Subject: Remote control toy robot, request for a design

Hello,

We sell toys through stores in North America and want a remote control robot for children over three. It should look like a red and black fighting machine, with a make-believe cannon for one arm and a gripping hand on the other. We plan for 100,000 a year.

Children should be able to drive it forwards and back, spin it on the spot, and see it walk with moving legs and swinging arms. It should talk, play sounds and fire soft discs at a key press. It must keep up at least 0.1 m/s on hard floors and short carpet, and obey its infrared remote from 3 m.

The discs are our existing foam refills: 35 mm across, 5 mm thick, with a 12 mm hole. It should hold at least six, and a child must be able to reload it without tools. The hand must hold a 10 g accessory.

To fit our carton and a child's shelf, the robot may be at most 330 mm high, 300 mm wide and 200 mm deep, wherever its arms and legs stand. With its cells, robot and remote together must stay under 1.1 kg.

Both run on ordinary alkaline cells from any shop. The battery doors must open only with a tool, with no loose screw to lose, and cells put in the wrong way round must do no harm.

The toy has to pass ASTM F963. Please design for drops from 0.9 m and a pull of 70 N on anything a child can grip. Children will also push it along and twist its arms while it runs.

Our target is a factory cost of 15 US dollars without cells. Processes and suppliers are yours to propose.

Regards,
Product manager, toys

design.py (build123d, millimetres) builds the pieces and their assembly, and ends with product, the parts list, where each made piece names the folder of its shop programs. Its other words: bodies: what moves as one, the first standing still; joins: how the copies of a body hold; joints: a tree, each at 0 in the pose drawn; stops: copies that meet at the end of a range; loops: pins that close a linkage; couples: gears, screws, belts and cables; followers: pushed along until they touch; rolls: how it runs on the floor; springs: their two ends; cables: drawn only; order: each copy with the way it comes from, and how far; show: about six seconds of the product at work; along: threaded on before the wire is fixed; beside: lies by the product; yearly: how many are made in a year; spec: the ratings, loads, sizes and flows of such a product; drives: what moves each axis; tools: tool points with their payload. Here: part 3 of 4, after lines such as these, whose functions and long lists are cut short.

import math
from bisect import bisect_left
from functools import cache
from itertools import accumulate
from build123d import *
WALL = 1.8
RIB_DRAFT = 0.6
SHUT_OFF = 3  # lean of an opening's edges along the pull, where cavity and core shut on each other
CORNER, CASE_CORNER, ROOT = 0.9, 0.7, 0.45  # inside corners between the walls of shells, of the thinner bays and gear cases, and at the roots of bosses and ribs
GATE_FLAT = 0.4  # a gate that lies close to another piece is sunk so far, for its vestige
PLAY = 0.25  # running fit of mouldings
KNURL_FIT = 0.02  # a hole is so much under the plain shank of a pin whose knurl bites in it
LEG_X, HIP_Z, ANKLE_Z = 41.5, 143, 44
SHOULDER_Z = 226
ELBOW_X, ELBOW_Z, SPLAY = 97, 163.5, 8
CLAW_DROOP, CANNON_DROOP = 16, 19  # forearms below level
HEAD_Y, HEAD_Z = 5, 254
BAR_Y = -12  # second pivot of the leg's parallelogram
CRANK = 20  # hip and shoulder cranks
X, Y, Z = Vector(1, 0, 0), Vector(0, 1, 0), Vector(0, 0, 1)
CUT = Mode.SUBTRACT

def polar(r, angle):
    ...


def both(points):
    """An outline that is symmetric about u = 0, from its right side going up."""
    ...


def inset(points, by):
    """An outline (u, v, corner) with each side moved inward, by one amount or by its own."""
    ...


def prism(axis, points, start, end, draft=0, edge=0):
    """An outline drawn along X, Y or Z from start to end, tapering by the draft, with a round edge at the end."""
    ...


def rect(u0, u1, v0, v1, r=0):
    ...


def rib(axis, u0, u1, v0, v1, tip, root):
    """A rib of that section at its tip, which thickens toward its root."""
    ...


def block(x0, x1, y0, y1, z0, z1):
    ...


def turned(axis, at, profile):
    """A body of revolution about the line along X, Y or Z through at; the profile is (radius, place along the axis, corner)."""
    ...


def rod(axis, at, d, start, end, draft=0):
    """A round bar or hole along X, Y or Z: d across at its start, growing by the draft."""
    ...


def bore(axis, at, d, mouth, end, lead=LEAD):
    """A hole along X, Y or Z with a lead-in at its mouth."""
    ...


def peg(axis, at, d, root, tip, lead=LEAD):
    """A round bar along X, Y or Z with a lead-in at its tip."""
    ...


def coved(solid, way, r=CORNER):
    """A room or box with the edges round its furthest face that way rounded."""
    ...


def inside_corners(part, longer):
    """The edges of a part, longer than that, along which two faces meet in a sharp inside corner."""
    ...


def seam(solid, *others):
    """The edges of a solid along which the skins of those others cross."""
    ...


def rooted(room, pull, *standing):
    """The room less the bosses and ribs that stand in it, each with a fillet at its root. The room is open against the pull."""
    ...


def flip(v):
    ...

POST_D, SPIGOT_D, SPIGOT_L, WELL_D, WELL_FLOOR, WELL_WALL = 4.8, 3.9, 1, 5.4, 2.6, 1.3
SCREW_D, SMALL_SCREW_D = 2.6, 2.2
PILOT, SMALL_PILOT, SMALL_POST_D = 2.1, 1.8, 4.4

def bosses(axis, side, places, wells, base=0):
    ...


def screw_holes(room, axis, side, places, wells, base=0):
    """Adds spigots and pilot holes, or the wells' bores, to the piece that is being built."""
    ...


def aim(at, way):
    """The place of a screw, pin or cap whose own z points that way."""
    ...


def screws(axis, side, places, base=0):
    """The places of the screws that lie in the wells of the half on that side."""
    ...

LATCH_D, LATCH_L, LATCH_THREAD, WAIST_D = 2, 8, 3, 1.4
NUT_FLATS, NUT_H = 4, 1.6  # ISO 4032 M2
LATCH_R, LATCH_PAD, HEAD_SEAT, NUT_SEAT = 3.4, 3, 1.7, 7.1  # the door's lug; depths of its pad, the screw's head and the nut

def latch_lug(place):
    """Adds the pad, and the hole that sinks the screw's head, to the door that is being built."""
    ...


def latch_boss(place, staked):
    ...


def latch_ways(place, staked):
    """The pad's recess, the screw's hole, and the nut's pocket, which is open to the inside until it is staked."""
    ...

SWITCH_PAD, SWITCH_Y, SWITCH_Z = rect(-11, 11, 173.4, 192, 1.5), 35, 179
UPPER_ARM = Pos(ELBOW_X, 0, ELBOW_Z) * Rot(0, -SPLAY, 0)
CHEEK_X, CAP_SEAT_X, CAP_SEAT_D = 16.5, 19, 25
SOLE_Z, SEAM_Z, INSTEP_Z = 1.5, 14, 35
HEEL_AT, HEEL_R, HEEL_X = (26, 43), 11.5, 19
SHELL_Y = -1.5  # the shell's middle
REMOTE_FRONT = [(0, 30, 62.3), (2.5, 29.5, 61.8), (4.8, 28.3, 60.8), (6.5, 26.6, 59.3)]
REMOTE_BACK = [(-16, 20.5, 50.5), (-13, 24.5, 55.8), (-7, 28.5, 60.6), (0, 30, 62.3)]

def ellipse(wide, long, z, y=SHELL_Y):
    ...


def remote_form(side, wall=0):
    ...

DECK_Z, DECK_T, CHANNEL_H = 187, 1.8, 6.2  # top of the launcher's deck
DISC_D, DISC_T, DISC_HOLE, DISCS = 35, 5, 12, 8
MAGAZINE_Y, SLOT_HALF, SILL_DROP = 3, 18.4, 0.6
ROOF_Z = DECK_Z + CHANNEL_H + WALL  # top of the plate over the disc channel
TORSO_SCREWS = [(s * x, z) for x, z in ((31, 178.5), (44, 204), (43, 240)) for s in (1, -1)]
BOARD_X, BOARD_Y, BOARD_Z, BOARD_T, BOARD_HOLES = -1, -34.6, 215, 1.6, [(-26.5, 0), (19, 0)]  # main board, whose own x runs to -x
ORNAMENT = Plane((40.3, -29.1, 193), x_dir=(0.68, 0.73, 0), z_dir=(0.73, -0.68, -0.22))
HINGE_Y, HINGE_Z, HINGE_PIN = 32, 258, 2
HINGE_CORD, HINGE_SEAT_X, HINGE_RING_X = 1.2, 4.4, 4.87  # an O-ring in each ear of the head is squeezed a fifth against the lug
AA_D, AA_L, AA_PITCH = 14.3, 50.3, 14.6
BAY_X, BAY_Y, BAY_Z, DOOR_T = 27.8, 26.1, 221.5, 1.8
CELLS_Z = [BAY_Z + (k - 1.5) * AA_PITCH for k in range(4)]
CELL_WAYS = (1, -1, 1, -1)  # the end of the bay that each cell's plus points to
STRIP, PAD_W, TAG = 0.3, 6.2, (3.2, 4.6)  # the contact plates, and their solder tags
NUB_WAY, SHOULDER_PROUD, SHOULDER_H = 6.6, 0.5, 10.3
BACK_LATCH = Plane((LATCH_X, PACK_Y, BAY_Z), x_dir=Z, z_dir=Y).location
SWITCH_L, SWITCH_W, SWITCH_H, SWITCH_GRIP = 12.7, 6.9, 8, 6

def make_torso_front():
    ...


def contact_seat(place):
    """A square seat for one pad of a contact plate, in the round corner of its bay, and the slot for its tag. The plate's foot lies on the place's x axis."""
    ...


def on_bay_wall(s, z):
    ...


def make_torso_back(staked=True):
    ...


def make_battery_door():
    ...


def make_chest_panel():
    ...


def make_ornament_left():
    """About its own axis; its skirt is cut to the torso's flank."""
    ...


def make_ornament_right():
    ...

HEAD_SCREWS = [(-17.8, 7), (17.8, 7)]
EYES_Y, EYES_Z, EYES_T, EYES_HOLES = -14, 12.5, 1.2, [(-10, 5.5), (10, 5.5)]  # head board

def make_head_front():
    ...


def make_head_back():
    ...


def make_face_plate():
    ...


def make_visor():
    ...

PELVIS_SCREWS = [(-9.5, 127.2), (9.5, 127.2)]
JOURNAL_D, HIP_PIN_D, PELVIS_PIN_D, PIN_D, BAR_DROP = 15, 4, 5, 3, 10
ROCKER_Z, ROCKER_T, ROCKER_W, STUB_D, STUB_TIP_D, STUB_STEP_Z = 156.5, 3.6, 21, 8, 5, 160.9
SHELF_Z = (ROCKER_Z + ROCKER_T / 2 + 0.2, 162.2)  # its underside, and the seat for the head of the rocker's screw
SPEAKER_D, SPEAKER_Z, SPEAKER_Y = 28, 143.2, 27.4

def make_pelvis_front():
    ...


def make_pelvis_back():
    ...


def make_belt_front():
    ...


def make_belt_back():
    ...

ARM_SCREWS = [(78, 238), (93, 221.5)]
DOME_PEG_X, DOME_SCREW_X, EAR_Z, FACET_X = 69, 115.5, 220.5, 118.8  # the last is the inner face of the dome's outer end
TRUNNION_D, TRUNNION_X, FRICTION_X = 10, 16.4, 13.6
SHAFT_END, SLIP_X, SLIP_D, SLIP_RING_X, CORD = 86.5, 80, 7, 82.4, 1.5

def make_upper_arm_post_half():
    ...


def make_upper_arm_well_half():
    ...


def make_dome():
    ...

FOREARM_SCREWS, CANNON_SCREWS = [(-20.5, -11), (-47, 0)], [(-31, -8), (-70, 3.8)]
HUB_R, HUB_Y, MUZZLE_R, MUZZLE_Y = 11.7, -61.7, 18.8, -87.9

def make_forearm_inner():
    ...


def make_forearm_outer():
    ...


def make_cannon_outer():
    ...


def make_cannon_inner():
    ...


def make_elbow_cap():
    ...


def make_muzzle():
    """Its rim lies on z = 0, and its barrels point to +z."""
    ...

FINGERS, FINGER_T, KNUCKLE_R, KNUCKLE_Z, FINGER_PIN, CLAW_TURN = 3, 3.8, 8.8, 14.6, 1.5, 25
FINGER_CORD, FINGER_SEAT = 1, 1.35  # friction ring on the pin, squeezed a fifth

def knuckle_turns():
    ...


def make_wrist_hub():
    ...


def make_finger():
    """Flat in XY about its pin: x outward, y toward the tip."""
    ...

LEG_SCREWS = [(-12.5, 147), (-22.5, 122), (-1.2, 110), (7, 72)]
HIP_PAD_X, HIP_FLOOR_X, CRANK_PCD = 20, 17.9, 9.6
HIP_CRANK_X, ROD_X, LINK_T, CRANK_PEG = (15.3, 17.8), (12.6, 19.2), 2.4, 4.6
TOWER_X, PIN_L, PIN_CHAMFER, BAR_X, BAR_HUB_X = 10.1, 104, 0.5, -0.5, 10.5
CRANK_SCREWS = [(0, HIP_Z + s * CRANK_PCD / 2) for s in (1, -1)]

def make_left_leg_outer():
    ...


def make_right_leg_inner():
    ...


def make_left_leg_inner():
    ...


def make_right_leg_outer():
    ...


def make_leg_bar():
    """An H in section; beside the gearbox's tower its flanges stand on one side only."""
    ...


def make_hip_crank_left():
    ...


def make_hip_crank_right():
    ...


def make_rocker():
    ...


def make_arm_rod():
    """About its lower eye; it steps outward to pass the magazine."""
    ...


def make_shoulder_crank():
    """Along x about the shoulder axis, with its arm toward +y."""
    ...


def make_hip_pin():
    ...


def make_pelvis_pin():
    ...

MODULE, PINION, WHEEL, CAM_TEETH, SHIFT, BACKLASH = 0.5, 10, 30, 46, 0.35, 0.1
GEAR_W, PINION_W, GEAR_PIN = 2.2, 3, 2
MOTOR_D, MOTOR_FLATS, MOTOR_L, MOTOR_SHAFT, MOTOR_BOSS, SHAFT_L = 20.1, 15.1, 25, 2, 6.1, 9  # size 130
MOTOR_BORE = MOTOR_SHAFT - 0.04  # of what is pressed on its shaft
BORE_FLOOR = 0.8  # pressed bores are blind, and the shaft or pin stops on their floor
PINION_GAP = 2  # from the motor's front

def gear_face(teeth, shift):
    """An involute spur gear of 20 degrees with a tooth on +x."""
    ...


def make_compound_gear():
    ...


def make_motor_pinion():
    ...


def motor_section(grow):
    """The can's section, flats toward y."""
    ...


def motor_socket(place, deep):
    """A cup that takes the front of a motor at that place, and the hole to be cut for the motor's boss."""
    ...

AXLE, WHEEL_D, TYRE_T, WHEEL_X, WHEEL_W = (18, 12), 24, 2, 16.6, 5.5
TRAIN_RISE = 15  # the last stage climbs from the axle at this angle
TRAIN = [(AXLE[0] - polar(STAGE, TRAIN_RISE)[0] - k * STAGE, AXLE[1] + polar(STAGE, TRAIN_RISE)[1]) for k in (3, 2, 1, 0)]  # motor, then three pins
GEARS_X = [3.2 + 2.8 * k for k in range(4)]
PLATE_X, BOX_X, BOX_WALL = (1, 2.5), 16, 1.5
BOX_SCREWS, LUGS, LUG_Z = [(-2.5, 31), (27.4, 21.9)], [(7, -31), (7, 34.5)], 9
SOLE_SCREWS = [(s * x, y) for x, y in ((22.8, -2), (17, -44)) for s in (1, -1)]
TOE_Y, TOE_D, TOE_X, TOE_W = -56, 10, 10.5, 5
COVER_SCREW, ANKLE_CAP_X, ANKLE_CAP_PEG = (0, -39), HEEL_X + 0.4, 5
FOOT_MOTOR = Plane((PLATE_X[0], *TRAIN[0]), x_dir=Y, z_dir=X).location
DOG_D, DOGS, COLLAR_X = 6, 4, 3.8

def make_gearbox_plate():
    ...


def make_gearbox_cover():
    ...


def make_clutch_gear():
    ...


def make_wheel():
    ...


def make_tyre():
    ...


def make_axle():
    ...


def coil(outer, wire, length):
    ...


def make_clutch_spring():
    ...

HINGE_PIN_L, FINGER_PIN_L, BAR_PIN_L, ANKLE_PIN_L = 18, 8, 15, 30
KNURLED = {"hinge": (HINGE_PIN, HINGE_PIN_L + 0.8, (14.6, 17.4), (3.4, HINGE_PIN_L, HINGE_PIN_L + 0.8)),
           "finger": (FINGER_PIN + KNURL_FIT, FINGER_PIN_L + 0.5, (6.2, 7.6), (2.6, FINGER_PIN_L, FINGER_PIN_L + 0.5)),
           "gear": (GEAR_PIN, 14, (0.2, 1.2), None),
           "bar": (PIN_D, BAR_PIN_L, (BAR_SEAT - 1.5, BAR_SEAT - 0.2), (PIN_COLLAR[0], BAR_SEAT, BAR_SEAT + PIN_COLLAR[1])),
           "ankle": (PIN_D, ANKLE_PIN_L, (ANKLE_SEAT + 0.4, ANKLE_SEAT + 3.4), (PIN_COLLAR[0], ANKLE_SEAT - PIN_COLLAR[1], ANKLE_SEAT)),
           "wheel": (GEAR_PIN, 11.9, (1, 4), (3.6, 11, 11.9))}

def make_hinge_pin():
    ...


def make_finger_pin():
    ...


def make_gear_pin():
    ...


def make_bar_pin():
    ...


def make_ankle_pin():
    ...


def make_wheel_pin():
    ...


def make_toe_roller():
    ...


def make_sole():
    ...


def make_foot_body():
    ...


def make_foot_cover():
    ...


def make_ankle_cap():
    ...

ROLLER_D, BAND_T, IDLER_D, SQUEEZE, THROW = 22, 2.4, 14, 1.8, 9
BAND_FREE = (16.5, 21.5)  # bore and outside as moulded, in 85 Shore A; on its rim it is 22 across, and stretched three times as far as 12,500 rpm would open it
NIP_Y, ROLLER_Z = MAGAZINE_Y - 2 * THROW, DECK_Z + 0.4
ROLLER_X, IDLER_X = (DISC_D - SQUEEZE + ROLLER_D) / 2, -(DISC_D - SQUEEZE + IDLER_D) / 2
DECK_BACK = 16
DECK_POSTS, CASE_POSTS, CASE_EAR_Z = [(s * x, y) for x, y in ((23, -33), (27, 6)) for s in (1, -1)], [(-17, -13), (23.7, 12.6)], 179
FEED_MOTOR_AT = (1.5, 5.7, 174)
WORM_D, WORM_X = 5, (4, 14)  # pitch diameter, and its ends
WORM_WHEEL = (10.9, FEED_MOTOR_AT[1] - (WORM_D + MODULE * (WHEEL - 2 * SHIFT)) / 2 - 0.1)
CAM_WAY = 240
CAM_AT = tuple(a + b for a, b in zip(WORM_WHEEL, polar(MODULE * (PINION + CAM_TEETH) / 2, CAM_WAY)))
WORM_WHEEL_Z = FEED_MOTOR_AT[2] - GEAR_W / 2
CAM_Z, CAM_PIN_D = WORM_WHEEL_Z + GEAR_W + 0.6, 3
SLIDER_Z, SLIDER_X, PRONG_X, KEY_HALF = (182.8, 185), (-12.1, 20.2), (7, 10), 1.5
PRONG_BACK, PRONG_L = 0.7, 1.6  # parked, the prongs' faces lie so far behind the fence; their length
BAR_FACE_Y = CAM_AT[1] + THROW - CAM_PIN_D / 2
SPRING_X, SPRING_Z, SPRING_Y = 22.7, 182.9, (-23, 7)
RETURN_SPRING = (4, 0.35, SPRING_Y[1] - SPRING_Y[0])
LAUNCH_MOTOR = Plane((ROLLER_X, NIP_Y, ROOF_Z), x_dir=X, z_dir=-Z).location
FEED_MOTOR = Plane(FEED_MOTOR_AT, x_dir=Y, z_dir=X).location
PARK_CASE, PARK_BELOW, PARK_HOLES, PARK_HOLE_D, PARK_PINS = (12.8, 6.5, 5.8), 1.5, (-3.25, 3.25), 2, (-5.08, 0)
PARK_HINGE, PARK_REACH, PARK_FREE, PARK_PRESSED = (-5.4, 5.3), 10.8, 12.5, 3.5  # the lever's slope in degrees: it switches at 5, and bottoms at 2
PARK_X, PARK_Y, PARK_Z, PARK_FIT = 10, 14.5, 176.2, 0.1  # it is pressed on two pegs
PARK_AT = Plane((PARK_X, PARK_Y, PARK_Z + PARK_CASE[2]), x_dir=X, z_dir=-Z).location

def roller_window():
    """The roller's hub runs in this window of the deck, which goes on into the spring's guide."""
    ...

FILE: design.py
def make_deck():
    under, top, r, (left, right) = DECK_Z - DECK_T, DECK_Z + CHANNEL_H, SLOT_HALF, SLIDER_X
    fence = prism(Z, both([(r + 1.45, -4), (r + 1.45, MAGAZINE_Y + r + 1.45, r + 1.35)]), DECK_Z, top - 0.2, 1) - prism(Z, both([(r, -9), (r, MAGAZINE_Y + r, r - 0.1)]), DECK_Z, top, -1)
    plan = both([(20.5, -47.6), (20.5, -41.5), (38.6, -19.5, 6), (38.6, DECK_BACK), (15.5, DECK_BACK), (8, 23.6)])
    with BuildPart() as deck:
        add(prism(Z, plan, under, DECK_Z))
        add([fence & prism(Z, plan, DECK_Z, top, 1), *(rib(Z, s * r, s * (r + 1.3), -47, -28, top - 0.2, DECK_Z) for s in (1, -1))])
        add([rod(Z, at, SMALL_POST_D, top, DECK_Z, RIB_DRAFT) for at in DECK_POSTS])
        add([rod(Z, at, SMALL_POST_D, CASE_EAR_Z, under, RIB_DRAFT) for at in CASE_POSTS])
        add([rod(Z, (IDLER_X, NIP_Y), 3.75, top - 0.1, DECK_Z, RIB_DRAFT), rod(Z, (IDLER_X, NIP_Y), 7, DECK_Z, DECK_Z + 0.4)])
        add([rib(Z, left - 1.6, left - 0.25, -33, 8, SLIDER_Z[0], under), rib(Z, right + 0.3, 26.3, SPRING_Y[0] - 1.5, SPRING_Y[0] - 0.02, 180.8, under),
             rib(Z, right + 0.25, right + 1.6, -33, SPRING_Y[0] - 0.5, SLIDER_Z[0], under), rib(Z, 25.05, 26.4, SPRING_Y[0] - 1, 9.2, 180.8, under)])  # guides of slider and spring
        add(rib(Z, -18, -16.6, -2, 11, FEED_MOTOR_AT[2] + MOTOR_FLATS / 2 + 0.05, under))  # holds the feed motor down
        fillet(inside_corners(deck.part, 10).filter_by(Axis.Y), ROOT)  # along the guides
        add([rib(Z, s * (PRONG_X[0] - 0.3), s * (PRONG_X[1] + 0.3), 0, 30, under - 0.5, 200) for s in (1, -1)], mode=CUT)
        add([rib(Z, -KEY_HALF - 0.15, KEY_HALF + 0.15, BAR_FACE_Y - 2 * THROW - 2.5, BAR_FACE_Y + 4.5, under - 0.5, 190), roller_window()], mode=CUT)
        add([*(rod(Z, at, SMALL_PILOT + 0.06, top + 1, DECK_Z, -RIB_DRAFT) for at in DECK_POSTS), *(rod(Z, at, SMALL_PILOT + 0.06, CASE_EAR_Z - 1, under, -RIB_DRAFT) for at in CASE_POSTS)], mode=CUT)
    return deck.part


def make_magazine():
    low, at = ROOF_Z - WALL, (0, MAGAZINE_Y)
    cup, boss = motor_socket(LAUNCH_MOTOR, 6)
    with BuildPart() as magazine:
        add(prism(Z, both([(20.5, -47.6), (20.5, -44), (42.5, -21.5, 6), (42.5, 2), (38, DECK_BACK), (15.5, DECK_BACK)]), low, ROOF_Z))
        add([rod(Z, at, DISC_D + 6, low, 249, -RIB_DRAFT), cup])
        add([rod(Z, at, DISC_D + 2.4, low - 0.01, 250, -RIB_DRAFT), boss, *(rod(Z, p, SMALL_SCREW_D + 0.2, low - 1, ROOF_Z + 1) for p in DECK_POSTS)], mode=CUT)
    return magazine.part


CASE_WALL, CASE_SHELF, CASE_FLOOR = 1.5, FEED_MOTOR_AT[2] - 3.2, FEED_MOTOR_AT[2] - MOTOR_FLATS / 2
CASE_FRONT, CASE_BACK, CASE_END = FEED_MOTOR_AT[1] - MOTOR_D / 2 - 0.05, FEED_MOTOR_AT[1] + MOTOR_D / 2 + 0.05, FEED_MOTOR_AT[0] - MOTOR_L - 0.1
CAM_FOOT_Z = CASE_SHELF - CASE_WALL - PLAY  # a washer-head screw keeps the cam's hub in the case
CAM_GATE_Z = CAM_FOOT_Z - CAM_Z + 0.6  # the gate is sunk in a notch of that hub, clear of the screw's head


def feed_rooms(grow=0, draft=RIB_DRAFT):
    """The hollows of the feed case: for the gears, and for the motor."""
    x, (left, right), corner = FEED_MOTOR_AT[0], SLIDER_X, CASE_FRONT - CASE_WALL
    gears = [(left + 1.5, -30), (right - 1.2, -30), (right - 1.2, CASE_BACK), (x + CASE_WALL, CASE_BACK), (x + CASE_WALL, corner), (left + 1.5, corner)]
    plans = (gears, CASE_SHELF), (rect(CASE_END, x + 0.05, CASE_FRONT, CASE_BACK), CASE_FLOOR)
    return [coved(prism(Z, inset([(*p[:2], CORNER) for p in plan], -grow), floor - grow, 190, -draft), -Z, CASE_CORNER + grow) for plan, floor in plans]


def make_feed_case():
    (x, y, z), (left, right), rim, wall = FEED_MOTOR_AT, SLIDER_X, CASE_EAR_Z, CASE_WALL
    shelf, floor, front, back, end = CASE_SHELF, CASE_FLOOR, CASE_FRONT, CASE_BACK, CASE_END
    top, ear = SLIDER_Z[0] - 0.15, rim - 1.6
    tray = [(left - 0.1, -21.4), (14, -21.4), (right + 0.3, -17), (right + 0.3, back + wall), (left - 0.1, back + wall)]
    with BuildPart() as case:
        add([prism(Z, tray, rim, shelf - wall, RIB_DRAFT), prism(Z, rect(end - wall - 0.1, x + wall + 0.2, front - wall - 0.2, back + wall - 0.1), rim, floor - 1.4, RIB_DRAFT)])
        add([block(right, 26.4, -17, 15.6, ear, rim), block(-20, left + 0.6, -16, -10, ear, rim), block(right, 24.7, -16.5, 9.6, rim, 180.6)])  # ears, and the ledge under the spring
        fillet(inside_corners(case.part, 5).filter_by(lambda e: e.center().Z < rim - 1 and e.center().Y < back), CASE_CORNER)  # on the underside
        add([*feed_rooms(), rod(Z, CAM_AT, MODULE * CAM_TEETH + 1.4, CAM_Z - 0.5, 190, 1)], mode=CUT)
        add(rib(Z, x - 3.2, x + 2, front - 2, front + 1.2, CAM_Z - 0.4, 190), mode=CUT)  # the cam gear passes the motor's corner in this notch
        add([rib(Z, -30, -18.4, -9, 25, z - 3.6, 190), rib(Z, -30, -18.3, -9, 25, floor + CASE_CORNER + 0.05, 160)], mode=CUT)  # room for the wires, and for the pelvis's hook
        add([rib(Z, right - 1, right + 0.2, -16.8, back + 1, top, rim), rib(Z, left, left + 1.3, -21.2, front - wall - 0.3, top, rim)])  # rails under the slider
        add([block(s * 1.5, s * 3, back + 0.3, SWITCH_Y - WALL - SWITCH_H - 0.1, ear - 0.8, rim + 0.6) for s in (1, -1)])  # fingers behind the power switch, well under the slider
        add(rib(Z, PARK_X - PARK_CASE[0] / 2 - 0.2, PARK_X + PARK_CASE[0] / 2 + 0.2, back - 1, back + 3, PARK_Z, 185), mode=CUT)  # the park switch lies in this notch, on two pegs
        for at in ((PARK_X + hole, PARK_Y) for hole in PARK_HOLES):
            add([rod(Z, at, 3.8, PARK_Z, shelf - 0.5, 1), peg(Z, at, PARK_HOLE_D + PARK_FIT, PARK_Z, PARK_Z + PARK_CASE[2] - 0.4)])
        add([rod(Z, CAM_AT, 7.8, CAM_Z - 0.2, shelf - 0.5, 1) - rod(Z, WORM_WHEEL, 16.4, WORM_WHEEL_Z - 0.3, 180), rod(Z, WORM_WHEEL, 4.6, WORM_WHEEL_Z - 0.2, shelf - 0.5, 1), rod(Z, WORM_WHEEL, 4.4, floor, shelf - 1, 1)])
        add([prism(X, [(y - 3.1, z - 3.1, 3.05), (y + 3.1, z - 3.1, 3.05), (y + 3.3, 185), (y - 3.3, 185)], x - 1, x + 2), rod(Z, CAM_AT, 5.15, 168, 180, RIB_DRAFT),
             rod(Z, WORM_WHEEL, GEAR_PIN - KNURL_FIT, 160, 180), *(rod(Z, at, SMALL_SCREW_D + 0.2, 175, 182) for at in CASE_POSTS)], mode=CUT)
    return case.part


def worm_bore():
    return bore(Z, (0, 0), MOTOR_BORE, 0, FEED_MOTOR_AT[0] + SHAFT_L - WORM_X[0], 0.2)


def make_worm():
    """One right-hand start along z."""
    lead, length = math.pi * MODULE, WORM_X[1] - WORM_X[0]
    tip, root, slant = WORM_D / 2 + MODULE * 0.9, WORM_D / 2 - MODULE * 1.15, math.tan(math.radians(20))
    half = lambda r: lead / 4 + 0.13 + (r - WORM_D / 2) * slant
    groove = Face(Wire.make_polygon([(root, 0, -half(root)), (tip + 0.1, 0, -half(tip + 0.1)), (tip + 0.1, 0, half(tip + 0.1)), (root, 0, half(root))]))
    turn = Solid.sweep(groove, Edge.make_helix(lead, lead, WORM_D / 2), is_frenet=True)
    with BuildPart() as worm:
        Cylinder(tip, length, rotation=(0, 0, 37), align=(Align.CENTER, Align.CENTER, Align.MIN))
        for k in range(-1, round(length / lead) + 1):
            add(Pos(0, 0, k * lead) * turn, mode=CUT)
        add(worm_bore(), mode=CUT)
    return worm.part


def make_cam_gear():
    """Parked, with its pin toward +y."""
    with BuildPart() as cam:
        extrude(gear_face(CAM_TEETH, -SHIFT).rotate(Axis.Z, CAM_WAY - 180), GEAR_W)
        add([rod(Z, (0, 0), 5.1, 0, CAM_FOOT_Z - CAM_Z, -RIB_DRAFT), rod(Z, (0, THROW), CAM_PIN_D, GEAR_W, SLIDER_Z[0] - 0.25 - CAM_Z)])
        add(rod(Z, (0, 0), SMALL_PILOT + 0.06, CAM_FOOT_Z - CAM_Z - 1, 0.4, -RIB_DRAFT), mode=CUT)
        add(block(0, 3, -0.7, 0.7, CAM_FOOT_Z - CAM_Z - 1, CAM_GATE_Z), mode=CUT)
    return cam.part


def make_slider():
    """Its two prongs stand wider apart than a disc's hole, so the next disc rides on them; parked, they stand behind the fence, and that disc drops.
    Both its edges lie on their rails all through the stroke, so no end of it has a step to climb."""
    (z0, z1), (left, right), front = SLIDER_Z, SLIDER_X, BAR_FACE_Y - 2
    face = [(x, MAGAZINE_Y + math.sqrt((SLOT_HALF + PRONG_BACK) ** 2 - x ** 2)) for x in PRONG_X]
    tail, heel, seat = face[0][1] + PRONG_L, PRONG_X[1] + 1, SPRING_Y[1]
    tip = PARK_AT * Pos(*PARK_HINGE) * Rot(0, 0, PARK_PRESSED) * Pos(PARK_REACH, 0.15)
    lug_x, lug_y, _ = tip.position
    with BuildPart() as slider:
        add(prism(Z, [(left, front, 1), (right, front, 1), (right, seat), (24.7, seat), (24.7, seat + 2), (right, seat + 2), (right, CASE_BACK, 1), (heel, CASE_BACK), (heel, tail + 0.2, 0.5), (left, tail + 0.2, 0.5)], z0, z1))
        add([block(-8.6, 16.4, front, BAR_FACE_Y, z0 - 3, z0), block(right + 0.5, 24.7, seat, seat + 2, 180.85, z0)])  # cross bar for the cam, seat for the spring
        add([prism(Z, [(s * x, y, 0.4) for x, y in (*face, (PRONG_X[1], tail - 0.8), (PRONG_X[0], tail))], z1, DECK_Z + DISC_T - 1, 1) for s in (1, -1)])
        add(prism(Z, rect(-KEY_HALF, KEY_HALF, front + 0.5, front + 5.5, 1), z1, DECK_Z - 0.4))  # keeps it square against the spring's offset push
        add(prism(Z, rect(lug_x - 1.6, lug_x + 1.2, lug_y - 2, lug_y - 0.02, 0.3), z0, z0 - 3.8))  # lug for the park switch
    return slider.part


def make_return_spring():
    return coil(*RETURN_SPRING)


def make_launch_roller():
    r, stop = ROLLER_D / 2 - BAND_T, ROOF_Z - SHAFT_L - ROLLER_Z
    with BuildPart() as roller:
        add(turned(Z, (0, 0), [(0, stop - BORE_FLOOR), (1.9, stop - BORE_FLOOR), (1.9, 0), (r + 0.6, 0), (r + 0.6, 0.9), (r, 0.9), (r - 0.06, 5.2, 0.3), (r - 1.3, 5.2), (r - 1.4, 1.6), (2.5, 1.6), (2.4, 5.2), (0, 5.2)]))
        add(bore(Z, (0, 0), MOTOR_BORE, 5.2, stop), mode=CUT)
    return roller.part


def make_roller_band():
    bore, outside = (d / 2 for d in BAND_FREE)
    with BuildPart() as band:
        add(turned(Z, (0, 0), [(bore, 0.9), (outside, 0.9, 0.3), (outside, 5.2, 0.3), (bore - 0.06, 5.2)]))
    return band.part


def make_idler():
    r = IDLER_D / 2
    with BuildPart() as idler:
        add(turned(Z, (0, 0), [(2.03, 0), (r, 0, 0.3), (r, 5.4, 0.3), (r - 1.2, 5.4), (r - 1.3, 1.5), (3.3, 1.5), (3.2, 5.4), (2.03, 5.4)]))
    return idler.part


def make_disc():
    with BuildPart() as disc:
        with BuildSketch():
            Circle(DISC_D / 2)
            Circle(DISC_HOLE / 2, mode=CUT)
        extrude(amount=DISC_T)
    return disc.part


# ---------------------------------------------------------------- remote

FACE_AT, FACE_HALF, FACE_Z, MAT_T, MAT_INSET, REMOTE_BOARD_T = 6.7, (24.2, 48), 5.1, 1, 1.8, 1.2
PAD_Y, PAD_R, STOP_KEY_D, KEY = 22.7, (11, 18.4), 12.6, (11.2, 7.4)
KEYS = [(-14.5, -3.4), (0, -3.4), (14.5, -3.4), (-7.3, -13.9), (7.3, -13.9), (0, -24.2)]
KEY_CENTRES = [(0, PAD_Y), *((x, y + PAD_Y) for x, y in (polar(sum(PAD_R) / 2, a) for a in range(0, 360, 90))), *KEYS]
LAMP_Y, EMITTER_Y, LED_D, LED_PITCH = 46.6, 56.2, 3, 2.54
REMOTE_SCREWS = [(-9, 43), (9, 43), (0, -34.2)]
REMOTE_BOARD_Z = FACE_Z - MAT_T - REMOTE_BOARD_T
AAA_D, AAA_L, AAA_PITCH = 10.3, 44.3, 10.8  # IEC LR03, 10.5 x 44.5
CRADLE_Y, CRADLE_HALF, CRADLE_Z, REMOTE_DOOR_T = 3, (AAA_PITCH + 0.1, BAY_X - (AA_L - AAA_L) / 2), -3.3, 1.6  # its springs sit as in the robot
REMOTE_DOOR_Z, REMOTE_LATCH_Y, REMOTE_TAB_W = REMOTE_BACK[0][0] + REMOTE_DOOR_T, -26.4, 2.6
REMOTE_LATCH = Plane((0, REMOTE_LATCH_Y, REMOTE_BACK[0][0]), x_dir=X, z_dir=-Z).location
PILL_D, PILL_T, PILL_Z = 4, 0.5, FACE_Z - MAT_T + 0.3  # a carbon pill under each key


def oval(less, z0, z1):
    """The face's ellipse, that much smaller, between two heights."""
    wide, long = FACE_HALF
    return Solid.extrude(Face(ellipse(wide - less, long - less, z0, FACE_AT)), Z * (z1 - z0))


def keys(grow, z0, z1):
    """The eleven keys' outlines: four arcs round the stop key, and six oblongs."""
    inner, outer = PAD_R[0] - grow, PAD_R[1] + grow
    with BuildSketch(Plane.XY.offset(z0)) as plan:
        with Locations((0, PAD_Y)):
            Circle(outer)
            Circle(inner, mode=CUT)
            for a in (45, -45):
                Rectangle(50, 3.2 - 2 * grow, rotation=a, mode=CUT)
        fillet(plan.vertices().filter_by(lambda v: abs(abs(v.X) - abs(v.Y - PAD_Y)) < 3), 1.2)
        with Locations((0, PAD_Y)):
            Circle(STOP_KEY_D / 2 + grow)
        with Locations(*KEYS):
            RectangleRounded(KEY[0] + 2 * grow, KEY[1] + 2 * grow, 1.5 + grow)
    return [Solid.extrude(face, Z * (z1 - z0)) for face in plan.sketch.faces()]


def emitter_notch():
    return rod(Y, (0, 0), LED_D + 0.1, EMITTER_Y, 65)


def make_remote_front():
    _, wide, long = REMOTE_FRONT[0]
    mouth = Solid.extrude(Face(ellipse(wide - 2.45, long - 2.45, -1.2)), Z * 1.2)
    places = [*((s * 26.5, s * 32, -3, 3) for s in (1, -1)), (-3, 3, -60.2, -66), (4, 8, 54.6, 62), (-8, -4, 54.6, 62)]
    ribs = [rib(Z, *place, -1.2, 7) for place in places]
    with BuildPart() as shell:
        add(remote_form(1))
        add(remote_form(1, WALL).cut(*ribs), mode=CUT)
        add([oval(-0.12, FACE_Z, 9), oval(1.5, 1, 9), emitter_notch()], mode=CUT)
        add([each & mouth for each in ribs])  # tongues that locate it in the back
    return shell.part


def cradle(grow=0):
    wide, long = CRADLE_HALF
    plan = rect(-wide - grow, wide + grow, CRADLE_Y - long - grow, CRADLE_Y + long + grow, CORNER + grow)
    return coved(prism(Z, plan, CRADLE_Z + grow, -18, -0.55), Z, CASE_CORNER + grow)


def on_cradle_wall(e, x):
    return Plane((x, CRADLE_Y + e * CRADLE_HALF[1], CRADLE_Z), x_dir=X * -e, z_dir=Y * -e).location


def remote_tab_window():
    """It flares from the lip that holds the door's tab to the cradle's floor."""
    half, end = REMOTE_TAB_W / 2 + 0.25, CRADLE_Y + CRADLE_HALF[1]
    return prism(Z, rect(-half, half, end, end + 5), REMOTE_DOOR_Z, 0, -SHUT_OFF)


def remote_door_outline(gap):
    (wide, long), lug = CRADLE_HALF, LATCH_R + gap
    return both([(lug, REMOTE_LATCH_Y - lug, lug), (lug, CRADLE_Y - long - 1 - gap, 0), (wide + 1.2 + gap, CRADLE_Y - long - 1 - gap, 1), (wide + 1.2 + gap, CRADLE_Y + long + gap, 1)])

def make_remote_back(staked=True):
    whole, bay = remote_form(-1, WALL), cradle(1.4)
    room = (whole - bay).solid()
    room = room.fillet(2.8, seam(room, whole, bay))  # this cove backs the door's seat
    pillars = [rod(Z, (s * x, y), 3.2, REMOTE_BOARD_Z, -20, RIB_DRAFT) for s in (1, -1) for x, y in ((17, 24), (18, -3), (16, -17))]
    emitter_seat = [rib(Z, -3, 3, EMITTER_Y - 1.5, EMITTER_Y - 0.15, -0.5, -20), rib(Z, -3, 3, EMITTER_Y + 1.15, 65, 1, -20)]  # each side of its flange
    with BuildPart() as shell:
        add(remote_form(-1))
        add(rooted(room, -Z, *bosses(Z, -1, REMOTE_SCREWS, True)).cut(latch_boss(REMOTE_LATCH, staked), *pillars, *emitter_seat), mode=CUT)
        add([pillar & block(-30, 30, -60, 60, 0, 5) for pillar in pillars])  # they carry the board
        screw_holes(whole, Z, -1, REMOTE_SCREWS, True)
        add([cradle(), prism(Z, remote_door_outline(0.2), REMOTE_DOOR_Z, -18), remote_tab_window(), emitter_notch()], mode=CUT)
        add([way for s in (1, -1) for e in (1, -1) for way in contact_seat(on_cradle_wall(e, s * AAA_PITCH / 2))], mode=CUT)
        add(latch_ways(REMOTE_LATCH, staked), mode=CUT)
    return shell.part


def make_remote_door():
    z, end, half = REMOTE_DOOR_Z, CRADLE_Y + CRADLE_HALF[1], REMOTE_TAB_W / 2
    with BuildPart() as door:
        add(prism(Z, remote_door_outline(0), z - REMOTE_DOOR_T, z))
        add([block(-half, half, end - 3, end, z - 0.5, z + 1), block(-half, half, end - 3, end + 1.6, z + 0.2, z + 1.2)])  # tab
        add([block(-9, 9, CRADLE_Y + y - 0.6, CRADLE_Y + y + 0.6, z, CRADLE_Z - AAA_D - 0.2) for y in (-14, 10)])  # ribs on the cells
        latch_lug(REMOTE_LATCH)
    return door.part


def make_remote_face():
    with BuildPart() as face:
        add(oval(0, FACE_Z, FACE_Z + 1.7))
        add(block(-10, 10, FACE_AT - FACE_HALF[1] + GATE_FLAT, -50, 4, 8), mode=CUT)  # the gate's vestige stands on this flat, clear of the shell
        fillet(face.edges().group_by(Axis.Z)[-1], 0.5)
        add([*keys(0.25, 4, 8), rod(Z, (0, LAMP_Y), LED_D + 0.2, 4, 8)], mode=CUT)
        add([turned(Z, at, [(SMALL_PILOT / 2, -SPIGOT_L), (SPIGOT_D / 2, -SPIGOT_L), (SPIGOT_D / 2, 0), (2.25, 0), (2.32, FACE_Z + 0.2), (SMALL_PILOT / 2 - 0.06, FACE_Z + 0.2)]) for at in REMOTE_SCREWS])
    return face.part


def carbon_pill():
    return Solid.make_cylinder(PILL_D / 2, PILL_T)


def key_mat_form():
    low = FACE_Z - MAT_T
    with BuildPart() as mat:
        add([oval(MAT_INSET, low, FACE_Z), *keys(0, FACE_Z, FACE_Z + 2.8)])
        add(keys(0.9, low - 1, low + 0.55), mode=CUT)  # a thin web round each key lets it sink
        add([*(rod(Z, at, 4.9, 3, 8) for at in REMOTE_SCREWS), rod(Z, (0, LAMP_Y), 4.2, 3, 8)], mode=CUT)
    return mat.part


def make_key_mat():
    with BuildPart() as mat:
        add(key_mat_form())
        add([Pos(*at, PILL_Z) * carbon_pill() for at in KEY_CENTRES], mode=CUT)  # it is moulded over the pills
    return mat.part


# ---------------------------------------------------------------- boards and battery contacts

MAIN_BOARD, HEAD_BOARD, BOARD_HOLE, REMOTE_BOARD_HOLE = (64, 35), (26, 18), 2.4, 4.9
# Sockets on the main board, as (x, y) on the board. Six stand in a column that faces the free way beside the magazine; the launch motor's stands over that motor
SOCKET_X, SOCKET_PITCH, COLUMN = 26.3, 5.6, ("head", "battery", "speaker", "right foot", "left foot", "feed")
SOCKETS = {**{name: (SOCKET_X, (k - 2.5) * SOCKET_PITCH + 0.5) for k, name in enumerate(COLUMN)}, "launch": (-25, 13)}
# Only the motors share a plug: battery, speaker and head have other JST series, so no lead fits a socket that would harm it
PLUG_SERIES = {**dict.fromkeys(SOCKETS, "PH"), "battery": "EH", "speaker": "ZH", "head": "ZH"}
PLUG_PITCH, PLUG_H = {"PH": 2, "EH": 2.5, "ZH": 1.5}, {"PH": 5.8, "EH": 5.8, "ZH": 4.3}
RECEIVER_AT, HEAD_PADS, WIRE_PITCH = (0, -3), (0, 5.5), 3.6  # the receiver looks out through the visor; where wires are soldered to the small boards
CELL_PADS_Y, EMITTER_PADS_Y = 32.5, 42


def bare_board(size, thickness, holes):
    with BuildPart() as board:
        with BuildSketch():
            Rectangle(*size)
            with Locations(*holes):
                Circle(BOARD_HOLE / 2, mode=CUT)
        extrude(amount=thickness)
    return board.part


def make_main_board():
    return bare_board(MAIN_BOARD, BOARD_T, BOARD_HOLES)


def make_head_board():
    return bare_board(HEAD_BOARD, EYES_T, EYES_HOLES)


def make_remote_board():
    with BuildPart() as board:
        add(oval(MAT_INSET, 0, REMOTE_BOARD_T))
        add([*(rod(Z, at, REMOTE_BOARD_HOLE, -1, 2) for at in REMOTE_SCREWS), *(rod(Z, (s * LED_PITCH / 2, LAMP_Y), 0.9, -1, 2) for s in (1, -1))], mode=CUT)
    return board.part


TAG_HOLE, BARB = 1.5, 0.2
# height of the plate and of its link's lower edge, and pitch of the cells; the link passes over a plus end's shoulder
AA_CONTACT, AAA_CONTACT = (13.2, SHOULDER_H + 0.3, AA_PITCH), (9, 5, AAA_PITCH)
CELL_SPRING = (5.5, 0.5, 2 * (BAY_X - STRIP) - AA_L)  # outside, wire, fitted length; it is soldered to the plate at each minus end


def contact_flat(size, cells):
    """Middles of the pads, and the plate's outline. Each pad has a tag with two barbs, which bite in the bay's floor."""
    (high, link, pitch), half, edge = size, TAG[0] / 2, PAD_W / 2
    middles = [(k - (cells - 1) / 2) * pitch for k in range(cells)]
    flank = [(edge, link, 0.3), (edge, 0, 0.5), (half, 0, 0), (half, -0.4, 0), (half + BARB, -0.4, 0), (half + BARB, -0.8, 0), (half, -1.5, 0), (half, -TAG[1], 0.8)]
    pads = [(x + way * u, v, r) for x in middles for way in (-1, 1) for u, v, r in flank[::-way]]
    return middles, [*pads[1:-1], (middles[-1] + edge, high, 0.5), (middles[0] - edge, high, 0.5)]


def contact(size, cells):
    middles, plate = contact_flat(size, cells)
    with BuildPart() as flat:
        add(prism(Z, plate, 0, STRIP))
        add([rod(Z, (x, 1.5 - TAG[1]), TAG_HOLE, -1, 1) for x in middles], mode=CUT)
    return flat.part


def make_cell_terminal():
    return contact(AA_CONTACT, 1)


def make_cell_bridge():
    return contact(AA_CONTACT, 2)


def make_remote_terminal():
    return contact(AAA_CONTACT, 1)


def make_remote_bridge():
    return contact(AAA_CONTACT, 2)


def make_cell_spring():
    return coil(*CELL_SPRING)


# ---------------------------------------------------------------- bought parts

def revolved(profile):
    with BuildPart() as part:
        add(turned(Z, (0, 0), profile))
    return part.part


def tapping_screw(d, length, head_d, head_h):
    with BuildPart() as screw:
        add(turned(Z, (0, 0), [(0, -length), (0.2, -length), (d / 2, 0.8 * d - length), (d / 2, 0), (head_d / 2, 0), (head_d / 2, head_h * 0.58), (head_d / 3, head_h), (0, head_h)]))
        with Locations((0, 0, head_h)):
            for angle in (0, 90):
                Box(d, d / 4, head_h, rotation=(0, 0, angle), mode=CUT)  # cross recess
    return screw.part


def captive_screw():
    r, waist, start = LATCH_D / 2, WAIST_D / 2, LATCH_THREAD - LATCH_L
    with BuildPart() as screw:
        add(turned(Z, (0, 0), [(0, -LATCH_L), (r - 0.25, -LATCH_L), (r, 0.25 - LATCH_L), (r, start), (waist, start), (waist, 0), (2, 0), (2, 0.7), (1.2, 1.6), (0, 1.6)]))
        with Locations((0, 0, 1.6)):
            for angle in (0, 90):
                Box(LATCH_D, LATCH_D / 4, 1.6, rotation=(0, 0, angle), mode=CUT)  # cross recess
    return screw.part


def hex_nut():
    with BuildPart() as nut:
        with BuildSketch():
            RegularPolygon(NUT_FLATS / 2, 6, major_radius=False)
            Circle(LATCH_D / 2, mode=CUT)
        extrude(amount=NUT_H)
    return nut.part


def dowel(d, length):
    return revolved([(0, 0), (0.4 * d, 0), (d / 2, d / 10), (d / 2, length - d / 10), (0.4 * d, length), (0, length)])


def cell(d, length, nub):
    return revolved([(0, 0), (d / 2 - 0.4, 0), (d / 2, 0.5), (d / 2, length - 1.7), (d / 2 - 0.4, length - 1.2), (nub / 2, length - 1.2), (nub / 2, length), (0, length)])


TERMINAL_X = 6.6


def motor_can():
    """Its front lies on z = 0, and its shaft points to +z."""
    with BuildPart() as motor:
        extrude(motor_section(0), 5 - MOTOR_L, dir=Z)
        fillet(motor.faces().sort_by(Axis.Z)[-1].edges(), 0.9)
        extrude(motor_section(-0.5), -MOTOR_L, dir=Z)  # end cap
        add(rod(Z, (0, 0), MOTOR_BOSS, -MOTOR_L - 1.5, 1.6))
        add(rod(Z, (0, 0), MOTOR_SHAFT + 0.04, -2.6, 2), mode=CUT)
        with Locations((-TERMINAL_X, 0, -MOTOR_L - 1.5), (TERMINAL_X, 0, -MOTOR_L - 1.5)):
            Box(0.4, 2, 3)
    return motor.part


def motor_shaft():
    return revolved([(0, -2.5), (MOTOR_SHAFT / 2, -2.5), (MOTOR_SHAFT / 2, SHAFT_L - 0.2), (MOTOR_SHAFT / 2 - 0.2, SHAFT_L), (0, SHAFT_L)])


def speaker_unit():
    """Its rim lies on z = 0, and its magnet points to -z."""
    r = SPEAKER_D / 2
    with BuildPart() as speaker:
        add(turned(Z, (0, 0), [(0, -5), (6.75, -5, 0.5), (6.75, -3.1), (11, -3.1), (11.7, -1.1), (r, -1.1), (r, 0), (r - 2, 0), (r - 2, -0.4), (4.9, -1.8), (0, -0.7)]))
        with Locations((0, -8.9, -3.4)):
            Box(5, 3.6, 0.8)  # terminals
    return speaker.part


def switch_body():
    with BuildPart() as body:
        Box(SWITCH_L, SWITCH_W, SWITCH_H, align=(Align.CENTER, Align.CENTER, Align.MIN))
        with Locations((0, 0, SWITCH_H)):
            Box(8.2, 3.2, 2, mode=CUT)
        with GridLocations(4.7, 0, 3, 1), Locations((0, 0, -1.2)):
            Box(1.2, 0.4, 4)
    return body.part


def switch_lever():
    with BuildPart() as lever:
        with Locations((-2, 0, SWITCH_H - 0.95)):
            Box(4, 3, 4.95, align=(Align.CENTER, Align.CENTER, Align.MIN))
    return lever.part


def park_switch():
    long, high, thick = PARK_CASE
    with BuildPart() as case:
        add(block(-long / 2, long / 2, -PARK_BELOW, high - PARK_BELOW, 0, thick))
        chamfer(case.edges().filter_by(Axis.Z), 0.4)
        add([*(rod(Z, (x, 0), PARK_HOLE_D, -1, thick + 1) for x in PARK_HOLES), rod(Z, PARK_HINGE, 1.3, thick / 2 - 1.7, thick / 2 + 1.7)], mode=CUT)
        with Locations(*((x, -PARK_BELOW - 1.7, thick / 2) for x in PARK_PINS)):
            Box(0.5, 3.6, 1.2)  # terminals
    return case.part


def park_lever():
    """As the parked slider presses it."""
    with BuildPart() as lever:
        with Locations(Location((*PARK_HINGE, PARK_CASE[2] / 2), (0, 0, PARK_PRESSED))):
            Cylinder(0.6, 3.2)
            with Locations((PARK_REACH / 2, 0, 0)):
                Box(PARK_REACH, 0.3, 3.2)
    return lever.part


def lamp():
    with BuildPart() as led:
        add(turned(Z, (0, 0), [(0, 0), (1.9, 0), (1.9, 1), (LED_D / 2, 1), (LED_D / 2, 4.4, 1.3), (0, 4.4)]))
        add([rod(Z, (s * LED_PITCH / 2, 0), 0.6, -2.4, 0.2) for s in (1, -1)])
    return led.part


def o_ring(bore, cord):
    with BuildPart() as ring:
        Torus((bore + cord) / 2, cord / 2)
    return ring.part


TIE_BUNDLE, TIE_W, TIE_T, TIE_HEAD = 2, 2.5, 1, (5, 4.7, 3.6)


def cable_tie():
    """Drawn tight round wires that run along y, with its tail cut off."""
    r = TIE_BUNDLE / 2
    with BuildPart() as tie:
        add([rod(Y, (0, 0), TIE_BUNDLE + 2 * TIE_T, -TIE_W / 2, TIE_W / 2), block(-r - TIE_T - 0.05, -r - 0.05, -TIE_W / 2 + 0.05, TIE_W / 2 - 0.05, -r - 1, 0)])
        with Locations((-r - TIE_T / 2, 0, -r - TIE_HEAD[2] / 2 - 0.05)):
            Box(*TIE_HEAD)
        add(rod(Y, (0, 0), TIE_BUNDLE, -3, 3), mode=CUT)
    return tie.part


# ---------------------------------------------------------------- places

HANDS = {"left": 1, "right": -1}
HEAD_AT = Pos(0, HEAD_Y, HEAD_Z)
OTHER_ORNAMENT = Plane(flip(ORNAMENT.origin), x_dir=-flip(ORNAMENT.x_dir), z_dir=flip(ORNAMENT.z_dir))
OTHER_ARM = Rot(0, 0, 180)
CANNON = UPPER_ARM * Rot(CANNON_DROOP, 0, 0)
FOREARM_AT = Pos(-ELBOW_X, 0, ELBOW_Z) * Rot(0, SPLAY, 0) * Rot(CLAW_DROOP, 0, 0)
HUB = FOREARM_AT * Pos(0, HUB_Y + 1.5, 0) * Rot(90, 0, 0)
MUZZLE = CANNON * Pos(0, MUZZLE_Y + 1.5, 0) * Rot(90, 0, 0)
KNUCKLES = [HUB * turn * Pos(KNUCKLE_R, 0, KNUCKLE_Z) * Rot(90, 0, 0) for turn in knuckle_turns()]
FEET = [Pos(s * LEG_X, 0, 0) for s in HANDS.values()]
REMOTE = Pos(-117, -102, REMOTE_FRONT[0][2] - SHELL_Y) * Rot(0, 0, 27) * Rot(90, 0, 0)
MAIN_BOARD_AT = Plane((BOARD_X, BOARD_Y, BOARD_Z), x_dir=-X, z_dir=Y).location
HEAD_BOARD_AT = HEAD_AT * Plane((0, EYES_Y + EYES_T, EYES_Z), x_dir=X, z_dir=-Y).location
SWITCH_AT = Plane((0, SWITCH_Y - WALL - SWITCH_H, SWITCH_Z), x_dir=X, z_dir=Y).location
SPEAKER_AT = Plane((0, SPEAKER_Y, SPEAKER_Z), x_dir=X, z_dir=Y).location
TIE_AT = HEAD_AT * Plane((-6, 13, 7.5), x_dir=X, z_dir=(0, -0.6, -0.8)).location  # too big for the notch, it takes the pull on the head's wires
WORM_TURN = 40


def across(x, at, turn=0, way=1):
    """The place of a gear, wheel or pin on an axis along x."""
    return Plane((x, *at), x_dir=Y, z_dir=X * way).location * Rot(0, 0, turn)


# Each gear of a foot is turned so that a gap meets the tooth of the pinion before it
GEAR_TURNS = [0]
for way_to_next in (0, 0, 0, -TRAIN_RISE):
    GEAR_TURNS.append(way_to_next + 180 + 180 / WHEEL - (GEAR_TURNS[-1] - way_to_next) * PINION / WHEEL)

SCREWS = {
    "torso": screws(Y, 1, TORSO_SCREWS), "pelvis": screws(Y, 1, PELVIS_SCREWS), "head": [HEAD_AT * p for p in screws(Y, 1, HEAD_SCREWS)],
    "left arm": screws(Y, 1, ARM_SCREWS), "right arm": [OTHER_ARM * p for p in screws(Y, 1, ARM_SCREWS)],
    "cannon": [CANNON * p for p in screws(X, -1, CANNON_SCREWS)], "forearm": [FOREARM_AT * p for p in screws(X, -1, FOREARM_SCREWS)],
    **{f"{hand} leg": [foot * p for p in screws(X, -s, LEG_SCREWS)] for (hand, s), foot in zip(HANDS.items(), FEET)},
    **{f"{hand} foot": [foot * p for p in screws(Z, -1, SOLE_SCREWS, SEAM_Z)] for hand, foot in zip(HANDS, FEET)},
}
SMALL_SCREWS = {
    "main board": [MAIN_BOARD_AT * Pos(*at, BOARD_T) for at in BOARD_HOLES], "head board": [HEAD_BOARD_AT * aim(at, -Z) for at in EYES_HOLES],
    "magazine": [Pos(*at, ROOF_Z) for at in DECK_POSTS], "feed case": [aim((*at, CASE_EAR_Z - 1.6), -Z) for at in CASE_POSTS],
    "remote": [REMOTE * p for p in screws(Z, -1, REMOTE_SCREWS)],
}
for (hand, s), foot in zip(HANDS.items(), FEET):
    SMALL_SCREWS |= {
        f"{hand} dome": [aim((s * DOME_SCREW_X, 0, EAR_Z - 2), -Z)],
        f"{hand} crank": [aim((s * (LEG_X - HIP_FLOOR_X), *at), X * s) for at in CRANK_SCREWS],
        f"{hand} gearbox": [foot * aim((PLATE_X[0], *at), -X) for at in BOX_SCREWS],
        f"{hand} lugs": [foot * Pos(*at, LUG_Z + 1.8) for at in LUGS],
        f"{hand} cover": [foot * aim((*COVER_SCREW, INSTEP_Z - WALL), -Z)],
    }
WASHER_SCREWS = [*(aim((s * (ROD_X[0] - PLAY), CRANK, HIP_Z), X * -s) for s in HANDS.values()), Pos(0, 0, SHELF_Z[1] + PLAY), aim((*CAM_AT, CAM_FOOT_Z), -Z)]
TOE_PIN_L = 30
LATCHES = [BACK_LATCH, REMOTE * REMOTE_LATCH]
AAA_WAYS = (1, -1)
# Each cell's spring stands on the plate at its minus end, and the cell on the spring
CELL_SEATS = [*(aim((s * (STRIP - BAY_X), BAY_Y + AA_D / 2, z), X * s) for s, z in zip(CELL_WAYS, CELLS_Z)),
              *(REMOTE * aim((s * AAA_PITCH / 2, CRADLE_Y + s * (STRIP - CRADLE_HALF[1]), CRADLE_Z - AAA_D / 2), Y * s) for s in AAA_WAYS)]


if __name__ == "__main__":
    post_half, well_half, dome, elbow_cap, finger = make_upper_arm_post_half(), make_upper_arm_well_half(), make_dome(), make_elbow_cap(), make_finger()
    leg_bar, arm_rod, shoulder_crank = make_leg_bar(), make_arm_rod(), make_shoulder_crank()
    sole, foot_body, foot_cover, ankle_cap, toe_roller = make_sole(), make_foot_body(), make_foot_cover(), make_ankle_cap(), make_toe_roller()
    plate, gearbox_cover, pinion, gear, clutch_gear = make_gearbox_plate(), make_gearbox_cover(), make_motor_pinion(), make_compound_gear(), make_clutch_gear()
    axle, clutch_spring, wheel, tyre, disc = make_axle(), make_clutch_spring(), make_wheel(), make_tyre(), make_disc()
    terminal, bridge, remote_terminal, cell_spring = make_cell_terminal(), make_cell_bridge(), make_remote_terminal(), make_cell_spring()
    door_screw, door_nut, pill = captive_screw(), hex_nut(), carbon_pill()
    ring, shoulder_ring, hinge_ring, finger_ring = o_ring(TRUNNION_D, CORD), o_ring(SLIP_D, CORD), o_ring(HINGE_PIN, HINGE_CORD), o_ring(FINGER_PIN, FINGER_CORD)
    can, shaft, led, aa, aaa = motor_can(), motor_shaft(), lamp(), cell(AA_D, AA_L, 5.1), cell(AAA_D, AAA_L, 3.7)
    screw, small_screw, washer_screw = tapping_screw(SCREW_D, 8, 4.9, 2.16), tapping_screw(SMALL_SCREW_D, 6.5, 4.2, 1.83), tapping_screw(SMALL_SCREW_D, 5, 6.5, 1.6)
    ankle_pin, bar_pin, gear_pin, toe_pin, finger_pin = make_ankle_pin(), make_bar_pin(), make_gear_pin(), dowel(GEAR_PIN, TOE_PIN_L), make_finger_pin()
    motors = [*(foot * FOOT_MOTOR for foot in FEET), FEED_MOTOR, LAUNCH_MOTOR]
    wheels = [foot * across(s * WHEEL_X, AXLE, GEAR_TURNS[4], s) for foot in FEET for s in (1, -1)]
    roller_at = Pos(ROLLER_X, NIP_Y, ROLLER_Z)
    assembly = Compound(children=[
        Location() * make_torso_front(),  # Torso front-1
        Location() * make_torso_back(),  # Torso back-1
        Location() * make_battery_door(),  # Battery door-1
        Location() * make_chest_panel(),  # Chest panel-1
        ORNAMENT.location * make_ornament_left(),  # Ornament left-1
        OTHER_ORNAMENT.location * make_ornament_right(),  # Ornament right-1
        HEAD_AT * make_head_front(),  # Head front-1
        HEAD_AT * make_head_back(),  # Head back-1
        HEAD_AT * make_face_plate(),  # Face plate-1
        HEAD_AT * make_visor(),  # Visor-1
        across(-HINGE_PIN_L / 2, (HINGE_Y, HINGE_Z)) * make_hinge_pin(),  # Hinge pin-1
        *[across(s * HINGE_RING_X, (HINGE_Y, HINGE_Z)) * hinge_ring for s in (1, -1)],  # Hinge ring
        TIE_AT * cable_tie(),  # Cable tie-1
        Location() * make_pelvis_front(),  # Pelvis front-1
        Location() * make_pelvis_back(),  # Pelvis back-1
        Location() * make_belt_front(),  # Belt front-1
        Location() * make_belt_back(),  # Belt back-1
        *[place * post_half for place in (Location(), OTHER_ARM)],  # Upper arm post half
        *[place * well_half for place in (Location(), OTHER_ARM)],  # Upper arm well half
        *[place * dome for place in (Location(), OTHER_ARM)],  # Dome
        CANNON * make_cannon_outer(),  # Cannon outer-1
        CANNON * make_cannon_inner(),  # Cannon inner-1
        MUZZLE * make_muzzle(),  # Muzzle-1
        FOREARM_AT * make_forearm_inner(),  # Forearm inner-1
        FOREARM_AT * make_forearm_outer(),  # Forearm outer-1
        HUB * make_wrist_hub(),  # Wrist hub-1
        *[place * finger for place in KNUCKLES],  # Finger
        *[place * Pos(0, 0, -FINGER_PIN_L / 2) * finger_pin for place in KNUCKLES],  # Finger pin
        *[place * Pos(0, 0, FINGER_SEAT + 0.4 * FINGER_CORD) * finger_ring for place in KNUCKLES],  # Finger ring
        *[arm * across(s * (CAP_SEAT_X - 2), (0, 0), 0, s) * elbow_cap for arm in (CANNON, FOREARM_AT) for s in (1, -1)],  # Elbow cap
        *[arm * across(s * (FRICTION_X - 0.62), (0, 0)) * ring for arm in (CANNON, FOREARM_AT) for s in (1, -1)],  # Friction ring
        FEET[0] * make_left_leg_outer(),  # Left leg outer-1
        FEET[0] * make_left_leg_inner(),  # Left leg inner-1
        FEET[1] * make_right_leg_outer(),  # Right leg outer-1
        FEET[1] * make_right_leg_inner(),  # Right leg inner-1
        *[foot * leg_bar for foot in FEET],  # Leg bar
        Location() * make_hip_crank_left(),  # Hip crank left-1
        Location() * make_hip_crank_right(),  # Hip crank right-1
        across(0, (0, HIP_Z)) * make_hip_pin(),  # Hip pin-1
        across(0, (BAR_Y, HIP_Z - BAR_DROP)) * make_pelvis_pin(),  # Pelvis pin-1
        Pos(0, 0, ROCKER_Z) * make_rocker(),  # Rocker-1
        *[Pos(0, CRANK, HIP_Z) * Rot(0, 0, a) * arm_rod for a in (0, 180)],  # Arm rod
        *[Pos(0, 0, SHOULDER_Z) * Rot(0, a, 0) * shoulder_crank for a in (0, 180)],  # Shoulder crank
        *[across(s * SLIP_RING_X, (0, SHOULDER_Z)) * shoulder_ring for s in (1, -1)],  # Shoulder ring
        *[foot * sole for foot in FEET],  # Sole
        *[foot * foot_body for foot in FEET],  # Foot body
        *[foot * foot_cover for foot in FEET],  # Foot cover
        *[foot * across(s * ANKLE_CAP_X, HEEL_AT, 0, s) * ankle_cap for foot in FEET for s in (1, -1)],  # Ankle cap
        *[foot * plate for foot in FEET],  # Gearbox plate
        *[foot * gearbox_cover for foot in FEET],  # Gearbox cover
        *[foot * across(PLATE_X[0] + PINION_GAP, TRAIN[0]) * pinion for foot in FEET],  # Motor pinion
        *[foot * across(GEARS_X[k], TRAIN[k + 1], GEAR_TURNS[k + 1]) * gear for foot in FEET for k in range(3)],  # Compound gear
        Pos(*WORM_WHEEL, WORM_WHEEL_Z) * Rot(0, 0, CAM_WAY + 180 / PINION) * gear,  # Compound gear
        *[foot * across(PLATE_X[0] + BORE_FLOOR, at) * gear_pin for foot in FEET for at in TRAIN[1:]],  # Gear pin
        Pos(*WORM_WHEEL, WORM_WHEEL_Z + GEAR_W + PINION_W + 0.2 - KNURLED["wheel"][3][1]) * make_wheel_pin(),  # Wheel pin-1
        *[foot * across(GEARS_X[3], AXLE, GEAR_TURNS[4]) * clutch_gear for foot in FEET],  # Clutch gear
        *[foot * across(COLLAR_X, AXLE) * clutch_spring for foot in FEET],  # Clutch spring
        *[foot * across(0, AXLE) * axle for foot in FEET],  # Axle
        *[place * wheel for place in wheels],  # Wheel
        *[place * tyre for place in wheels],  # Tyre
        *[foot * across(s * (TOE_X - TOE_W / 2), (TOE_Y, TOE_D / 2), 0, s) * toe_roller for foot in FEET for s in (1, -1)],  # Toe roller
        *[foot * across(-TOE_PIN_L / 2, (TOE_Y, TOE_D / 2)) * toe_pin for foot in FEET],  # Toe pin
        *[foot * across(-ANKLE_PIN_L / 2, (0, ANKLE_Z)) * ankle_pin for foot in FEET],  # Ankle pin
        *[foot * across(TOWER_X - BAR_PIN_L, (BAR_Y, ANKLE_Z - BAR_DROP)) * bar_pin for foot in FEET],  # Bar pin
        *[place * can for place in motors],  # Motor
        *[place * shaft for place in motors],  # Motor shaft
        Location() * make_deck(),  # Deck-1
        Location() * make_magazine(),  # Magazine-1
        Location() * make_feed_case(),  # Feed case-1
        across(WORM_X[0], FEED_MOTOR_AT[1:], WORM_TURN) * make_worm(),  # Worm-1
        Pos(*CAM_AT, CAM_Z) * make_cam_gear(),  # Cam gear-1
        Location() * make_slider(),  # Slider-1
        aim((SPRING_X, SPRING_Y[0], SPRING_Z), Y) * make_return_spring(),  # Return spring-1
        PARK_AT * park_switch(),  # Park switch-1
        PARK_AT * park_lever(),  # Park lever-1
        roller_at * make_launch_roller(),  # Launch roller-1
        roller_at * make_roller_band(),  # Roller band-1
        Pos(IDLER_X, NIP_Y, DECK_Z + 0.45) * make_idler(),  # Idler-1
        *[Pos(0, MAGAZINE_Y, DECK_Z + k * DISC_T) * disc for k in range(DISCS)],  # Disc
        MAIN_BOARD_AT * make_main_board(),  # Main board-1
        HEAD_BOARD_AT * make_head_board(),  # Head board-1
        SPEAKER_AT * speaker_unit(),  # Speaker-1
        SWITCH_AT * switch_body(),  # Switch-1
        SWITCH_AT * switch_lever(),  # Switch lever-1
        *[on_bay_wall(1, CELLS_Z[k]) * terminal for k in (0, 3)],  # Cell terminal
        *[on_bay_wall(s, BAY_Z + z) * bridge for s, z in ((-1, -AA_PITCH), (1, 0), (-1, AA_PITCH))],  # Cell bridge
        *[seat * cell_spring for seat in CELL_SEATS],  # Cell spring
        *[seat * Pos(0, 0, CELL_SPRING[2]) * aa for seat in CELL_SEATS[:4]],  # AA cell
        *[latch * Pos(0, 0, -HEAD_SEAT) * door_screw for latch in LATCHES],  # Door screw
        *[latch * Pos(0, 0, -NUT_SEAT - NUT_H) * door_nut for latch in LATCHES],  # Door nut
        REMOTE * make_remote_front(),  # Remote front-1
        REMOTE * make_remote_back(),  # Remote back-1
        REMOTE * make_remote_face(),  # Remote face-1
        REMOTE * make_remote_door(),  # Remote door-1
        REMOTE * make_key_mat(),  # Key mat-1
        *[REMOTE * Pos(*at, PILL_Z) * pill for at in KEY_CENTRES],  # Carbon pill
        REMOTE * Pos(0, 0, REMOTE_BOARD_Z) * make_remote_board(),  # Remote board-1
        REMOTE * Pos(0, LAMP_Y, FACE_Z - MAT_T) * led,  # Indicator-1
        REMOTE * Plane((0, EMITTER_Y, 0), x_dir=X, z_dir=Y).location * led,  # Emitter-1
        *[REMOTE * on_cradle_wall(1, s * AAA_PITCH / 2) * remote_terminal for s in (1, -1)],  # Remote terminal
        REMOTE * on_cradle_wall(-1, 0) * make_remote_bridge(),  # Remote bridge-1
        *[seat * Pos(0, 0, CELL_SPRING[2]) * aaa for seat in CELL_SEATS[4:]],  # AAA cell
        *[place * screw for group in SCREWS.values() for place in group],  # Screw
